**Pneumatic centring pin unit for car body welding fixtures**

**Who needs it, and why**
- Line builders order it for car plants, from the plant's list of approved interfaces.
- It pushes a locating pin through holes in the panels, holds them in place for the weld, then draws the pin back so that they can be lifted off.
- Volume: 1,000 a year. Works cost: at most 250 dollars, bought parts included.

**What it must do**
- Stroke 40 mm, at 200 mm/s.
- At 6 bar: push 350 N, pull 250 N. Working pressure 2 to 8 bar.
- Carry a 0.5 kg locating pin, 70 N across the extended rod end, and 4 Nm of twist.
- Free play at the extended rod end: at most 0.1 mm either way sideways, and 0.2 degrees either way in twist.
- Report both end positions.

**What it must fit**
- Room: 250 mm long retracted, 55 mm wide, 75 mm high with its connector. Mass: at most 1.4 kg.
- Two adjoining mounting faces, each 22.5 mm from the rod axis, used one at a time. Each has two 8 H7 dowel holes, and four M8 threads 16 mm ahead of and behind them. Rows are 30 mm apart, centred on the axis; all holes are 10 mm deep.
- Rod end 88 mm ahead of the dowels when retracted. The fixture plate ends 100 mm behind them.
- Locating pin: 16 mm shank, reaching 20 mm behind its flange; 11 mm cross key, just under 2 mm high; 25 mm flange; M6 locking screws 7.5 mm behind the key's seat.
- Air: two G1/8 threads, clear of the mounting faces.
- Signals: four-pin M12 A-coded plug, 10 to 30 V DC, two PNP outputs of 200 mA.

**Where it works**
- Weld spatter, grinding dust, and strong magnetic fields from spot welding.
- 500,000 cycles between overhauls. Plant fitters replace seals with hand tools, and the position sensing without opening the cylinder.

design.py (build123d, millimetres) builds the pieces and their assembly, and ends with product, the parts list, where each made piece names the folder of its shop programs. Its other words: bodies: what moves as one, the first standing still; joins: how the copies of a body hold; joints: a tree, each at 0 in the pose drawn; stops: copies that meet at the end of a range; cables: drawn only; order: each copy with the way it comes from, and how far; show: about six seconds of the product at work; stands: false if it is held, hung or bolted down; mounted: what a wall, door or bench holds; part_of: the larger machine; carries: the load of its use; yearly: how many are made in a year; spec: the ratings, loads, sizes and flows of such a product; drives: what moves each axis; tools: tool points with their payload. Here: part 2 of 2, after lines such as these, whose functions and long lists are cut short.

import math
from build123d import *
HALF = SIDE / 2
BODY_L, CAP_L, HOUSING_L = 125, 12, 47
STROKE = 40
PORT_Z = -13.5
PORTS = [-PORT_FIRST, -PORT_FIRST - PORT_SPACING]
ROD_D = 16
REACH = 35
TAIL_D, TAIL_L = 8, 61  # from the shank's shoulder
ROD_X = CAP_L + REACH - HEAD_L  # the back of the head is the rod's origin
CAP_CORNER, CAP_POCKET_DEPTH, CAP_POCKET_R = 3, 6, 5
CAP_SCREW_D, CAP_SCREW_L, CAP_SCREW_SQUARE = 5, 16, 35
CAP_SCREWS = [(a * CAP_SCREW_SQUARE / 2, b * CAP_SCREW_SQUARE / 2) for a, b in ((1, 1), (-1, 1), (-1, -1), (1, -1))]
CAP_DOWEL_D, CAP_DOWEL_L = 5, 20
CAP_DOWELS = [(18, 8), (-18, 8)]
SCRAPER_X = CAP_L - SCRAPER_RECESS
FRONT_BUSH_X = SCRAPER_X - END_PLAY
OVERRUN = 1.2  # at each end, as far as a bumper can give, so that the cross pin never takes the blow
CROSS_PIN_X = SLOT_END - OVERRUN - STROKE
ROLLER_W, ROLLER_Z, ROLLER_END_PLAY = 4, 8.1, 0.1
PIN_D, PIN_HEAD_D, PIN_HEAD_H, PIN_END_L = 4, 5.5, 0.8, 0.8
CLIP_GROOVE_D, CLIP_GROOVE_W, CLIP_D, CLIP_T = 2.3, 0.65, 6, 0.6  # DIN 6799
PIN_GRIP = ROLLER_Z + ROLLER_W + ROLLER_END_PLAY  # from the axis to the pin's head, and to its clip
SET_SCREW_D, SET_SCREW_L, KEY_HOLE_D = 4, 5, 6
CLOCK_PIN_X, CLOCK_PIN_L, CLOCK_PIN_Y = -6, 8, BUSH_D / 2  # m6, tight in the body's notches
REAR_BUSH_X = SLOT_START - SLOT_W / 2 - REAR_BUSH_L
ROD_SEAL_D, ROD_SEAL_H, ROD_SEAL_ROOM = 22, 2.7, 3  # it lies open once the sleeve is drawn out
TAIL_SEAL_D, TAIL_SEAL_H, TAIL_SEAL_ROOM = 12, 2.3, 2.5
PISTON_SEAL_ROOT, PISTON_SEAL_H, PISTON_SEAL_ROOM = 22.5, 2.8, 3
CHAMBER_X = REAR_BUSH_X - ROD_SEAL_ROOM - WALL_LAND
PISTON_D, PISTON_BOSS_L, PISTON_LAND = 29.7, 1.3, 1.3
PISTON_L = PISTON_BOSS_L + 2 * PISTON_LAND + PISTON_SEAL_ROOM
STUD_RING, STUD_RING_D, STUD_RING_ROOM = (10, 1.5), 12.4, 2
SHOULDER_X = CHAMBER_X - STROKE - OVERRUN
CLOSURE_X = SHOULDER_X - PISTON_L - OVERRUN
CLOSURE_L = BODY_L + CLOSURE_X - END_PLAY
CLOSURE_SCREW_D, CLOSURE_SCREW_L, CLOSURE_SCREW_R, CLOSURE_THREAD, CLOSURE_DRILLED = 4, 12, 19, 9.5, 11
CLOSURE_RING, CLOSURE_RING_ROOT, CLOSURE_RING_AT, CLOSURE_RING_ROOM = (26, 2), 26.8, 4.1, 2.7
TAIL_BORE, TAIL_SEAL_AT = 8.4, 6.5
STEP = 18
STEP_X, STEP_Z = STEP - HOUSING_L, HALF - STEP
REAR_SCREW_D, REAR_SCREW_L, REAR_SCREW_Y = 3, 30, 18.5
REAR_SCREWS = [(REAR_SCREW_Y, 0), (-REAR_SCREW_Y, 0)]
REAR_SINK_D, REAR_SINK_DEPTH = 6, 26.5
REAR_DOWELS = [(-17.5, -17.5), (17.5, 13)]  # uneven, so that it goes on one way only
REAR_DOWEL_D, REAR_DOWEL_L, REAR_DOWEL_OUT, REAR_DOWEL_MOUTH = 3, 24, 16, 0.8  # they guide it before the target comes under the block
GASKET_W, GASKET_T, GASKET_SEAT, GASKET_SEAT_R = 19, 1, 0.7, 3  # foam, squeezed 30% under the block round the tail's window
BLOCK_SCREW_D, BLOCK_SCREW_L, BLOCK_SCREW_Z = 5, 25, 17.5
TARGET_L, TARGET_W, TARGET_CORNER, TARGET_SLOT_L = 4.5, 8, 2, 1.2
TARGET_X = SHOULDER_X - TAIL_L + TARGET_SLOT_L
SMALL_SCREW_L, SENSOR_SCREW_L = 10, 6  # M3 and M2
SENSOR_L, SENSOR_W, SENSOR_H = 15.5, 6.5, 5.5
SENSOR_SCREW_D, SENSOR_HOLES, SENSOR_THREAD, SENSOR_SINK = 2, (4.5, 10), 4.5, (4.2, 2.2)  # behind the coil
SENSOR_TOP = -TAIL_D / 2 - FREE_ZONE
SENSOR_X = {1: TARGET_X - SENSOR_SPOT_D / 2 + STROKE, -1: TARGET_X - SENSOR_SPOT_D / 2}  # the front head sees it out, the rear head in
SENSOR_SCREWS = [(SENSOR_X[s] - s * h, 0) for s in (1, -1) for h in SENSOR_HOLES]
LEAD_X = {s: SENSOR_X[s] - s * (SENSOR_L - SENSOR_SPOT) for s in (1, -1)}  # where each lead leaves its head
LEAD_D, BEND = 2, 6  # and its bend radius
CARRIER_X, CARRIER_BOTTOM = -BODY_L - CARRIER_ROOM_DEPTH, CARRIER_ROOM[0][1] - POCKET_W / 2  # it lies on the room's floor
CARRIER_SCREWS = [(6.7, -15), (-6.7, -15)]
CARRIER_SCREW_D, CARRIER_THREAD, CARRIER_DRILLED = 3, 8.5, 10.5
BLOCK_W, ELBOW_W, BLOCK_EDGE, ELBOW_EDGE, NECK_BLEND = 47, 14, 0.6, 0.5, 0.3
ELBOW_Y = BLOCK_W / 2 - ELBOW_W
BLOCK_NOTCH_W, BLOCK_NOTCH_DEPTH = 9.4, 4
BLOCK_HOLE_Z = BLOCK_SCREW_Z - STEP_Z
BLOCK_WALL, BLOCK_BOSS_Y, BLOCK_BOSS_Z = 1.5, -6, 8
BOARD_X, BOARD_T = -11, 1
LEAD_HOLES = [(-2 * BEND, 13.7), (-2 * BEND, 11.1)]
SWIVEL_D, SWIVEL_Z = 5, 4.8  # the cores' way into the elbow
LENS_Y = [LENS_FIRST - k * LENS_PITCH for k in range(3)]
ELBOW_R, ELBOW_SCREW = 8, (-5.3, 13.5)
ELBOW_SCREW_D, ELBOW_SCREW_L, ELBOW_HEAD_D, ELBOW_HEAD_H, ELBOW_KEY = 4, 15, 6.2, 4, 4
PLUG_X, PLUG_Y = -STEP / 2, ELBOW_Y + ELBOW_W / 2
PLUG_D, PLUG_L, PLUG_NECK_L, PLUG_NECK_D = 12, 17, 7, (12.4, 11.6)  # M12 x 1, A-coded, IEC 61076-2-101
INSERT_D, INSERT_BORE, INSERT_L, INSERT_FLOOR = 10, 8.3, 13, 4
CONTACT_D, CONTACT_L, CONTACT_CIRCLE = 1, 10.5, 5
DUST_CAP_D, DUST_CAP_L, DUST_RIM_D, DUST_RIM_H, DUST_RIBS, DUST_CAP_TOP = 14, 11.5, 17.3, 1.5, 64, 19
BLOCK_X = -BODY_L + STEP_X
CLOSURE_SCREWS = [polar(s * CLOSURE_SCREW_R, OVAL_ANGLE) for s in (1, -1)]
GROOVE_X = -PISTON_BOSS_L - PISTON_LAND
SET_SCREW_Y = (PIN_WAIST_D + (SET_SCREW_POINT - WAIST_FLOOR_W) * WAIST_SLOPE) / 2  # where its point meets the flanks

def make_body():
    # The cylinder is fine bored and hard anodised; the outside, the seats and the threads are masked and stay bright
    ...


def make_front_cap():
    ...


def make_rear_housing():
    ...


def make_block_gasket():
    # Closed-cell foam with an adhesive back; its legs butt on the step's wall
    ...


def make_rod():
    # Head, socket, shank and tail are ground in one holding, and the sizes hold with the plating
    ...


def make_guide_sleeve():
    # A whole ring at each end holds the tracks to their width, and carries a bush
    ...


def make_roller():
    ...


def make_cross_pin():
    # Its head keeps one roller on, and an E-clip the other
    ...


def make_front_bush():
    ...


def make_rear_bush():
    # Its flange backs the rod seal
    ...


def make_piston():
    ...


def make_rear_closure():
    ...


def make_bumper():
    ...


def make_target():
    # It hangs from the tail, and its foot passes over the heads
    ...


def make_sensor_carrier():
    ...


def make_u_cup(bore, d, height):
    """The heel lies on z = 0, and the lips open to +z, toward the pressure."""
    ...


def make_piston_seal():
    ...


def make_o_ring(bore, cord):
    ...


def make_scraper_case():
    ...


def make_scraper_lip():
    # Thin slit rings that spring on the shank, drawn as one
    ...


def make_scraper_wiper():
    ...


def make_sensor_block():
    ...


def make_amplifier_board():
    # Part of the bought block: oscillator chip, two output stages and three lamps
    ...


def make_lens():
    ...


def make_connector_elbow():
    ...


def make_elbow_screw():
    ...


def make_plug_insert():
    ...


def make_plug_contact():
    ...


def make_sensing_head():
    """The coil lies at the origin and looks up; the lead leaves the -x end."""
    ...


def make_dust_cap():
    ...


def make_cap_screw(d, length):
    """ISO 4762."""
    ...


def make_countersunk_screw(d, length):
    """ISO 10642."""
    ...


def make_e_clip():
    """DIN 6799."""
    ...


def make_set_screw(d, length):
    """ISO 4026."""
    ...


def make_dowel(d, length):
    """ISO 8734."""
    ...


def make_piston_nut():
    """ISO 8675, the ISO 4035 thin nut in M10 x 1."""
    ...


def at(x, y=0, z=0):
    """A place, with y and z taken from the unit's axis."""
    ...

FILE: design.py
def spot(x, y=0, z=0):
    return [x, y, HALF + z]


def in_block(x, y, z):
    return spot(BLOCK_X + x, y, STEP_Z + z)


FORWARD, BACKWARD, SIDEWAYS, DOWNWARD = Rot(0, 90, 0), Rot(0, -90, 0), Rot(-90, 0, 0), Rot(180, 0, 0)  # where a part's +z points
REVERSED = Rot(0, 0, 180)
BLOCK = at(BLOCK_X, 0, STEP_Z)
PLUG = BLOCK * Pos(PLUG_X, PLUG_Y, STEP + PLUG_L - INSERT_L)
REAR_X = -BODY_L - HOUSING_L

if __name__ == "__main__":
    cap_screw = make_cap_screw(CAP_SCREW_D, CAP_SCREW_L)
    housing_screw = make_cap_screw(REAR_SCREW_D, REAR_SCREW_L)
    head_screw = make_cap_screw(SENSOR_SCREW_D, SENSOR_SCREW_L)
    sunk_screw = make_countersunk_screw(CARRIER_SCREW_D, SMALL_SCREW_L)
    closure_screw = make_countersunk_screw(CLOSURE_SCREW_D, CLOSURE_SCREW_L)
    cap_dowel, sleeve_pin, housing_dowel = make_dowel(CAP_DOWEL_D, CAP_DOWEL_L), make_dowel(PIN_D, CLOCK_PIN_L), make_dowel(REAR_DOWEL_D, REAR_DOWEL_L)
    roller, bumper, sensing_head, lens, contact = make_roller(), make_bumper(), make_sensing_head(), make_lens(), make_plug_contact()

    assembly = Compound(children=[
        at(0) * make_body(),  # Body-1
        at(0) * make_front_cap(),  # Front cap-1
        *[at(CAP_L - CAP_POCKET_DEPTH, y, z) * FORWARD * cap_screw for y, z in CAP_SCREWS],  # Cap screw
        *[at(-CAP_DOWEL_L / 2, y, z) * FORWARD * cap_dowel for y, z in CAP_DOWELS],  # Cap dowel
        at(SCRAPER_X) * make_scraper_case(),  # Scraper case-1
        at(SCRAPER_X) * make_scraper_lip(),  # Scraper lip-1
        at(SCRAPER_X) * make_scraper_wiper(),  # Scraper wiper-1
        at(FRONT_BUSH_X) * make_front_bush(),  # Front bush-1
        at(0) * make_guide_sleeve(),  # Guide sleeve-1
        *[at(CLOCK_PIN_X, y) * SIDEWAYS * sleeve_pin for y in (CLOCK_PIN_Y, -CLOCK_PIN_Y - CLOCK_PIN_L)],  # Sleeve pin
        at(REAR_BUSH_X) * REVERSED * make_rear_bush(),  # Rear bush-1
        at(REAR_BUSH_X) * BACKWARD * make_u_cup(ROD_D, ROD_SEAL_D, ROD_SEAL_H),  # Rod seal-1
        at(ROD_X) * make_rod(),  # Rod-1
        at(CROSS_PIN_X) * BACKWARD * make_cross_pin(),  # Cross pin-1
        at(CROSS_PIN_X, 0, -PIN_GRIP - CLIP_GROOVE_W) * REVERSED * make_e_clip(),  # Roller clip-1
        at(CROSS_PIN_X, SET_SCREW_Y + SET_SCREW_L) * SIDEWAYS * make_set_screw(SET_SCREW_D, SET_SCREW_L),  # Set screw-1
        at(CROSS_PIN_X, 0, ROLLER_Z) * FORWARD * roller,  # Roller-1
        at(CROSS_PIN_X, 0, -ROLLER_Z) * BACKWARD * roller,  # Roller-2
        at(SHOULDER_X) * make_piston(),  # Piston-1
        at(SHOULDER_X + GROOVE_X - PISTON_SEAL_ROOM / 2) * FORWARD * make_piston_seal(),  # Piston seal-1
        at(SHOULDER_X - STUD_RING_ROOM / 2) * FORWARD * make_o_ring(*STUD_RING),  # Piston O-ring-1
        at(SHOULDER_X - PISTON_L) * BACKWARD * make_piston_nut(),  # Piston nut-1
        at(SHOULDER_X - PISTON_BOSS_L) * FORWARD * bumper,  # Bumper-1
        at(CLOSURE_X - PISTON_BOSS_L) * FORWARD * bumper,  # Bumper-2
        at(CLOSURE_X) * make_rear_closure(),  # Rear closure-1
        *[at(CLOSURE_X - CLOSURE_L, y, z) * BACKWARD * closure_screw for y, z in CLOSURE_SCREWS],  # Closure screw
        at(CLOSURE_X - CLOSURE_RING_AT - CLOSURE_RING_ROOM / 2) * FORWARD * make_o_ring(*CLOSURE_RING),  # Closure O-ring-1
        at(CLOSURE_X - TAIL_SEAL_AT - TAIL_SEAL_ROOM) * FORWARD * make_u_cup(TAIL_D, TAIL_SEAL_D, TAIL_SEAL_H),  # Tail seal-1
        at(TARGET_X) * make_target(),  # Target-1
        at(TARGET_X - TARGET_L) * BACKWARD * sunk_screw,  # Target screw-1
        at(-BODY_L) * make_rear_housing(),  # Rear housing-1
        *[at(-BODY_L - REAR_DOWEL_OUT, y, z) * FORWARD * housing_dowel for y, z in REAR_DOWELS],  # Housing dowel
        *[at(REAR_X + REAR_SINK_DEPTH, y, z) * BACKWARD * housing_screw for y, z in REAR_SCREWS],  # Housing screw
        at(CARRIER_X) * make_sensor_carrier(),  # Sensor carrier-1
        *[at(REAR_X, y, z) * BACKWARD * sunk_screw for y, z in CARRIER_SCREWS],  # Carrier screw
        at(SENSOR_X[1], 0, SENSOR_TOP) * sensing_head,  # Sensing head-1
        at(SENSOR_X[-1], 0, SENSOR_TOP) * REVERSED * sensing_head,  # Sensing head-2
        *[at(x, y, CARRIER_BOTTOM + SENSOR_SINK[1]) * DOWNWARD * head_screw for x, y in SENSOR_SCREWS],  # Head screw
        BLOCK * Pos(0, 0, -GASKET_SEAT) * make_block_gasket(),  # Block gasket-1
        BLOCK * make_sensor_block(),  # Sensor block-1
        BLOCK * make_amplifier_board(),  # Amplifier board-1
        BLOCK * Pos(-STEP, LENS_Y[0], STEP / 2) * lens,  # Red lens-1
        BLOCK * Pos(-STEP, LENS_Y[1], STEP / 2) * lens,  # Green lens-1
        BLOCK * Pos(-STEP, LENS_Y[2], STEP / 2) * lens,  # Yellow lens-1
        BLOCK * make_connector_elbow(),  # Connector elbow-1
        BLOCK * Pos(ELBOW_SCREW[0], BLOCK_W / 2 - ELBOW_HEAD_H, ELBOW_SCREW[1]) * SIDEWAYS * make_elbow_screw(),  # Elbow screw-1
        PLUG * make_plug_insert(),  # Plug insert-1
        *[PLUG * place * contact for place in PolarLocations(CONTACT_CIRCLE / 2, 4)],  # Plug contact
        BLOCK * Pos(BLOCK_NOTCH_DEPTH - STEP, 0, BLOCK_HOLE_Z) * BACKWARD * make_cap_screw(BLOCK_SCREW_D, BLOCK_SCREW_L),  # Sensor screw-1
        BLOCK * Pos(PLUG_X, PLUG_Y, STEP + DUST_CAP_TOP) * make_dust_cap(),  # Dust cap-1
    ])

SENSOR_SET = "inductive end position sensor NBN2-F581-100S16-E8-V1, amplifier with lamps and M12 plug, 10 to 30 V DC, 2 x PNP 200 mA"
SCRAPER = "metal rod scraper 16 x 29 x 3.2, brass lip and nitrile wiper in a steel case"
ALUMINIUM = {"material": "aluminium 6061-T6", "finish": "aluminium"}
BRONZE = {"material": "phosphor bronze", "finish": "bronze"}
FRONT, REAR, ABOVE, BELOW, BESIDE, ACROSS = [1, 0, 0], [-1, 0, 0], [0, 0, 1], [0, 0, -1], [0, 1, 0], [0, -1, 0]
TIP = spot(CAP_L + REACH)
LEAD_Z = SENSOR_TOP - SENSOR_H / 2
LOOPS = {1: (1.2, -127), -1: (3.5, -129.5)}  # each lead's spare is one loop: its lower run's height, and its front end
PAD_X = BOARD_X + BOARD_T / 2


def hardened_dowel(d, length):
    return {"bought": f"hardened dowel pin {d} m6 x {length}, steel, ISO 8734", "material": "hardened steel, 60 HRC", "finish": "ground steel",
            "grams": round(d * d * length * math.pi / 4 * 0.00785, 1)}


def sensor_part(material, finish, grams, **more):
    return {"bought": SENSOR_SET, "material": material, "finish": finish, "grams": grams, **more}


def thread(male, d, pitch, start, end):
    return {"male": male, "d": d, "pitch": pitch, "from": list(start), "to": list(end)}


def lead(*corners):
    """A lead's way along straight runs, with its bend radius at each corner."""
    points = [Vector(spot(*corner)) for corner in corners]
    ways = [(b - a).normalized() for a, b in zip(points, points[1:])]
    through = [(points[0], ways[0])]
    for corner, before, after in zip(points[1:], ways, ways[1:]):
        cut = BEND * math.tan(math.radians(before.get_angle(after) / 2))
        if (corner - before * cut - through[-1][0]).length > 0.01:
            through.append((corner - before * cut, before))
        through.append((corner + after * cut, after))
    return [["housing", list(point), list(way)] for point, way in [*through, (points[-1], ways[-1])]]


def head_lead(side, hole):
    """Out through the carrier's throat, up behind the wall, round its loop and back through the well to the board."""
    rise_x, (low, front_x), y, high = LEAD_X[side] - side * BEND, LOOPS[side], hole[0], STEP_Z + hole[1]
    return lead((LEAD_X[side], 0, LEAD_Z), (rise_x, 0, LEAD_Z), (rise_x, y, LEAD_Z), (rise_x, y, low),
                (front_x, y, low), (front_x, y, high), (BLOCK_X + PAD_X, y, high))


def names(piece, count):
    return [f"{piece}-{k + 1}" for k in range(count)]


product = {
    "name": "Pneumatic centring pin unit, bore 30, stroke 40",
    "yearly": 1000,
    "pieces": {
        "Body": {"folder": "body", **ALUMINIUM},
        "Front cap": {"folder": "front_cap", **ALUMINIUM},
        "Rear housing": {"folder": "rear_housing", **ALUMINIUM},
        "Piston": {"folder": "piston", **ALUMINIUM},
        "Rear closure": {"folder": "rear_closure", **ALUMINIUM},
        "Rod": {"folder": "rod", "material": "alloy steel 42CrMo4", "finish": "ground steel"},  # from quenched and tempered bar
        "Guide sleeve": {"folder": "guide_sleeve", "material": "alloy steel 42CrMo4", "finish": "ground steel"},
        "Roller": {"folder": "roller", "material": "bearing steel 100Cr6", "finish": "ground steel"},
        "Cross pin": {"folder": "cross_pin", "material": "bearing steel 100Cr6", "finish": "ground steel"},
        "Front bush": {"folder": "front_bush", **BRONZE},
        "Rear bush": {"folder": "rear_bush", **BRONZE},
        "Bumper": {"folder": "bumper", "material": "TPU", "finish": "#d9a441 plastic"},
        "Target": {"folder": "target", "material": "mild steel S235", "finish": "blackened steel"},
        "Sensor carrier": {"folder": "sensor_carrier", "material": "acetal (POM)", "finish": "#19c862 plastic"},
        "Block gasket": {"folder": "block_gasket", "material": "foam", "finish": "black rubber"},
        "Scraper case": {"bought": SCRAPER, "material": "steel", "finish": "zinc steel", "grams": 5},
        "Scraper lip": {"bought": SCRAPER, "material": "brass", "finish": "brass", "grams": 2},
        "Scraper wiper": {"bought": SCRAPER, "material": "rubber NBR", "finish": "black rubber", "grams": 0.2},
        "Rod seal": {"bought": "pneumatic rod seal 16 x 22 x 2.7, polyurethane u-cup, 16 bar", "material": "TPU", "finish": "blue", "grams": 0.5},
        "Tail seal": {"bought": "pneumatic rod seal 8 x 12 x 2.3, nitrile u-cup, 16 bar", "material": "rubber NBR", "finish": "black rubber", "grams": 0.2},
        "Piston seal": {"bought": "pneumatic piston seal 30 x 22.5 x 2.8, double acting, nitrile, 12 bar", "material": "rubber NBR", "finish": "black rubber", "grams": 0.9},
        "Piston O-ring": {"bought": "ORING 10x1.5", "material": "rubber NBR"},
        "Closure O-ring": {"bought": "ORING 26x2", "material": "rubber NBR"},
        "Piston nut": {"bought": "ISO4035 M10x1"},
        # Cap, closure, sensor and housing screws take medium thread locker; those in plastic have a polyamide patch
        "Cap screw": {"bought": "ISO4762 M5x16", "finish": "blackened steel"},
        "Sensor screw": {"bought": "ISO4762 M5x25", "finish": "blackened steel"},
        "Closure screw": {"bought": "ISO10642 M4x12", "finish": "blackened steel"},
        "Housing screw": {"bought": "ISO4762 M3x30", "finish": "blackened steel"},
        "Head screw": {"bought": "ISO4762 M2x6"},
        "Carrier screw": {"bought": "ISO10642 M3x10", "finish": "blackened steel"},
        "Target screw": {"bought": "ISO10642 M3x10", "finish": "blackened steel"},
        "Set screw": {"bought": "ISO4026 M4x5", "finish": "blackened steel"},
        "Roller clip": {"bought": "DIN6799 2.3"},
        "Cap dowel": hardened_dowel(CAP_DOWEL_D, CAP_DOWEL_L),
        "Housing dowel": hardened_dowel(REAR_DOWEL_D, REAR_DOWEL_L),
        "Sleeve pin": hardened_dowel(PIN_D, CLOCK_PIN_L),
        # The heads are sold with the block and hang on it by their leads
        "Sensing head": {"bought": "inductive proximity sensor head for NBN2-F581, range 2 mm, with lead", "material": "PBT", "finish": "light grey plastic", "grams": 2,
                         "threads": [thread(False, SENSOR_SCREW_D, 0.4, (-h, 0, -SENSOR_H), (-h, 0, SENSOR_THREAD - SENSOR_H)) for h in SENSOR_HOLES]},
        "Sensor block": sensor_part("PBT", "black plastic", 13),
        "Amplifier board": sensor_part("FR4", "dark green plastic", 2),
        "Red lens": sensor_part("PC", "#d8281e plastic", 0.1),
        "Green lens": sensor_part("PC", "#2fb23a plastic", 0.1),
        "Yellow lens": sensor_part("PC", "#ecd020 plastic", 0.1),
        "Connector elbow": sensor_part("zinc", "#9a9a92 paint", 25),  # bare die casting, with an M12 x 1 thread for the user's lead
        "Elbow screw": sensor_part("steel", "zinc steel", 2),
        "Plug insert": sensor_part("PA6", "black plastic", 0.6),
        "Plug contact": sensor_part("brass", "gold", 0.07),
        "Dust cap": {"bought": "push-on protective cap for M12 plugs, translucent", "material": "LDPE", "finish": "#bcbfc9 plastic", "grams": 0.7},
    },
    "bodies": {
        "housing": ["Body-1"],
        "rod": ["Rod-1", "Cross pin-1", "Roller clip-1", "Set screw-1", "Piston-1", "Piston seal-1", "Piston O-ring-1", "Piston nut-1", "Bumper-1", "Target-1", "Target screw-1"],
        "upper roller": ["Roller-1"],
        "lower roller": ["Roller-2"],
    },
    "joins": [
        ["Scraper case-1", "Front cap-1", "press"],
        *[[ring, "Scraper case-1", "crimp"] for ring in ("Scraper lip-1", "Scraper wiper-1")],  # as sold
        *[[part, "Guide sleeve-1", "press"] for part in ["Front bush-1", "Rear bush-1", *names("Sleeve pin", 2)]],
        *[[dowel, "Body-1", "press"] for dowel in [*names("Cap dowel", 2), *names("Housing dowel", 2)]],
        ["Roller clip-1", "Cross pin-1", "snap"],
        ["Block gasket-1", "Rear housing-1", "glue"],
        ["Bumper-1", "Piston-1", "snap"],
        ["Bumper-2", "Rear closure-1", "snap"],
        ["Dust cap-1", "Connector elbow-1", "press"],
        # Medium thread locker, which a key or socket undoes
        *[[locked, "Rod-1", "glue"] for locked in ("Piston nut-1", "Set screw-1", "Target screw-1")],
    ],
    "joints": [
        {"name": "stroke", "type": "slide", "on": "housing", "moves": "rod", "at": spot(0), "axis": FRONT, "range": [0, STROKE]},
        # The rollers idle: each turns only while a twist on the rod presses it on a flank, and that flank decides which way
        {"name": "upper roller", "type": "hinge", "on": "rod", "moves": "upper roller", "at": spot(CROSS_PIN_X, 0, ROLLER_Z + ROLLER_W / 2), "axis": ABOVE},
        {"name": "lower roller", "type": "hinge", "on": "rod", "moves": "lower roller", "at": spot(CROSS_PIN_X, 0, -ROLLER_Z - ROLLER_W / 2), "axis": BELOW},
    ],
    "stops": [
        {"joint": "stroke", "at": 0, "between": ["Piston-1", "Bumper-2"]},
        {"joint": "stroke", "at": STROKE, "between": ["Bumper-1", "Body-1"]},
    ],
    # 350 N is nominal: less the tail, the piston pushes 328 N at 5 bar, 350 N at 5.4 and 525 N at 8, and pulls 253 N at 5
    "drives": [{"joint": "stroke", "by": ["Body-1", "Piston-1"], "rated": 350, "peak": 525, "speed": 200, "brake": False}],
    "tools": [{"on": "Rod-1", "at": TIP, "payload_kg": 7}],  # the rated side load; the locating pin itself weighs about 0.5 kg
    # Air: 2 to 8 bar from the fixture's 5/2 valve; the rear port extends the rod, the front port retracts it. The cell's stop circuit acts on that valve.
    # The head closes to 2 from the cap and could pinch: the unit works inside the cell's guard.
    # Supply rail: 24 V DC (10 to 30) from a fused output of the cell's controller, 25 mA idle, on M12 pins 1 (+) and 3 (0 V); four cores take it to the amplifier board.
    # Outputs: two PNP signals of 200 mA on pins 2 and 4, by the same cores. Each sensing head has a two-core lead to its input on the board.
    "cables": [
        {"name": "front head lead", "d": LEAD_D, "finish": "black rubber", "through": head_lead(1, LEAD_HOLES[0])},
        {"name": "rear head lead", "d": LEAD_D, "finish": "black rubber", "through": head_lead(-1, LEAD_HOLES[1])},
        # Four cores, drawn as one
        {"name": "plug cores", "d": LEAD_D, "finish": "brown plastic", "through": [
            ["housing", in_block(BOARD_X, PLUG_Y, STEP + PLUG_L - INSERT_L), BELOW],
            ["housing", in_block(BOARD_X, PLUG_Y, SWIVEL_Z + BEND), BELOW],
            ["housing", in_block(BOARD_X, PLUG_Y - BEND, SWIVEL_Z), ACROSS],
            ["housing", in_block(BOARD_X, ELBOW_Y - BLOCK_WALL, SWIVEL_Z), ACROSS]]},
    ],
    "order": [
        {"put": ["Body-1"]},
        {"put": ["Rod seal-1"], "from": FRONT, "travel": 70},
        {"put": names("Cap dowel", 2), "from": FRONT, "travel": 15},
        {"put": names("Housing dowel", 2), "from": REAR, "travel": 12},
        {"group": "cap", "steps": [
            {"put": ["Front cap-1"]},
            {"put": ["Scraper case-1", "Scraper lip-1", "Scraper wiper-1"], "from": FRONT, "travel": 10}]},
        # The pins are pressed flush with the bore. Both bushes are then reamed in one pass, which takes what the press has closed them by
        {"group": "sleeve", "steps": [
            {"put": ["Guide sleeve-1"]},
            {"put": ["Sleeve pin-1"], "from": BESIDE, "travel": 10},
            {"put": ["Sleeve pin-2"], "from": ACROSS, "travel": 10},
            {"put": ["Front bush-1"], "from": FRONT, "travel": 15},
            {"put": ["Rear bush-1"], "from": REAR, "travel": 10}]},
        {"group": "pin", "steps": [
            {"put": ["Cross pin-1"]},
            {"put": ["Roller-1"], "from": BELOW, "travel": 30}]},
        # The sleeve is packed with grease. The cross pin is a push fit, so the cartridge comes apart with a key for new seals or bushes
        {"group": "cartridge", "steps": [
            {"put": ["Rod-1"]},
            {"put": ["@cap"], "from": REAR, "travel": 185},
            {"put": ["@sleeve"], "from": REAR, "travel": 180},
            {"put": ["@pin"], "from": ABOVE, "travel": 35},
            {"put": ["Set screw-1"], "from": BESIDE, "travel": 15},
            {"put": ["Roller-2"], "from": BELOW, "travel": 10},
            {"put": ["Roller clip-1"], "path": [[6, 0, 0], [0, 0, -10]]}]},
        {"put": ["@cartridge"], "from": FRONT, "travel": 180},
        {"put": names("Cap screw", 4), "from": FRONT, "travel": 25},
        # The greased O-ring passes the stud's thread unsqueezed and lies on the shoulder; the piston's chamfer then closes over it
        {"put": ["Piston O-ring-1"], "from": REAR, "travel": 70},
        {"group": "piston", "steps": [
            {"put": ["Piston-1"]},
            {"put": ["Piston seal-1"], "from": REAR, "travel": 10},
            {"put": ["Bumper-1"], "from": FRONT, "travel": 5}]},
        {"put": ["@piston"], "from": REAR, "travel": 70},
        # 10 Nm by a 16 box spanner, whose tube takes the tail and enters the bore, with the rod held by the slots in its head and not by the rollers
        {"put": ["Piston nut-1"], "from": REAR, "travel": 60},
        {"group": "closure", "steps": [
            {"put": ["Rear closure-1"]},
            {"put": ["Tail seal-1"], "from": FRONT, "travel": 15},  # folded to pass the bore
            {"put": ["Closure O-ring-1"], "from": FRONT, "travel": 8},
            {"put": ["Bumper-2"], "from": FRONT, "travel": 5}]},
        {"put": ["@closure"], "from": REAR, "travel": 60},
        {"put": names("Closure screw", 2), "from": REAR, "travel": 20},
        {"put": ["Target-1"], "from": REAR, "travel": 10},
        {"put": ["Target screw-1"], "from": REAR, "travel": 15},
        # The heads first pass through the housing's well on their leads
        {"group": "carrier", "steps": [
            {"put": ["Sensor carrier-1"]},
            {"put": names("Sensing head", 2), "from": ABOVE, "travel": 10},
            {"put": names("Head screw", 4), "from": BELOW, "travel": 15}]},
        # The spare leads are looped into the well from the open front, and the block is held down on its gasket while its screw is tightened
        {"group": "sensor module", "steps": [
            {"put": ["Rear housing-1"]},
            {"put": ["@carrier"], "from": FRONT, "travel": 50},
            {"put": names("Carrier screw", 2), "from": REAR, "travel": 15},
            {"put": ["Block gasket-1"], "from": ABOVE, "travel": 25},
            {"put": ["Sensor block-1", "Amplifier board-1", "Red lens-1", "Green lens-1", "Yellow lens-1", "Connector elbow-1", "Elbow screw-1",
                     "Plug insert-1", *names("Plug contact", 4)], "from": ABOVE, "travel": 25},
            {"put": ["Sensor screw-1"], "from": REAR, "travel": 30}]},
        # Its two screws take it off again as one cassette, and the cylinder stays shut
        {"put": ["@sensor module"], "from": REAR, "travel": 50},
        {"put": names("Housing screw", 2), "from": REAR, "travel": 60},
        {"put": ["Dust cap-1"], "from": ABOVE, "travel": 15},
    ],
    "show": [
        {"move": {"stroke": STROKE}, "seconds": 0.8},
        {"light": True, "seconds": 1.2},
        {"move": {"stroke": 0}, "seconds": 0.8},
        {"light": False, "seconds": 0.6},
        {"move": {"stroke": STROKE}, "seconds": 0.8},
        {"light": True, "seconds": 1},
        {"move": {"stroke": 0}, "seconds": 0.8},
    ],
    "carries": [{"on": ["Rod-1"], "newtons": 70}],
    "stands": False,
    "mounted": ["Body-1"],
    "part_of": "car body welding fixture",
    "spec": {
        "size": [221, BLOCK_W, None],
        "grams": 1100,
        "volts": 24,
        "watts": 0.6,  # the sensor's own, without the loads on its outputs
        "mates": [["Body-1", "G1/8"], ["Body-1", "M8"], ["Rod-1", "M6"]],
        "work": [{"drive": "stroke", "by": "fluid", "out": "stroke", "travel": STROKE, "newtons": 350, "rated": 394}],  # at the usual 6 bar
        # 70 N across the tip, 8 bar, and one roller's share of 4 Nm
        "loads": [{"on": "Rod-1", "newtons": 70, "way": BELOW, "at": TIP}, {"in": "Body-1", "bar": 8},
                  {"on": "Roller-1", "newtons": 198, "way": BESIDE, "at": spot(CROSS_PIN_X, 0, ROLLER_Z + ROLLER_W / 2)}],
        "flows": [
            {"of": "air", "bar": 8, "in": spot(PORTS[0], 1 - HALF, PORT_Z), "out": spot(CHAMBER_X - 10, 0, -12), "bore": 1.5},
            {"of": "air", "bar": 8, "in": spot(PORTS[1], 1 - HALF, PORT_Z), "out": spot(CLOSURE_X + OVERRUN / 2, 0, -14.5), "bore": 1},
        ],
    },
}
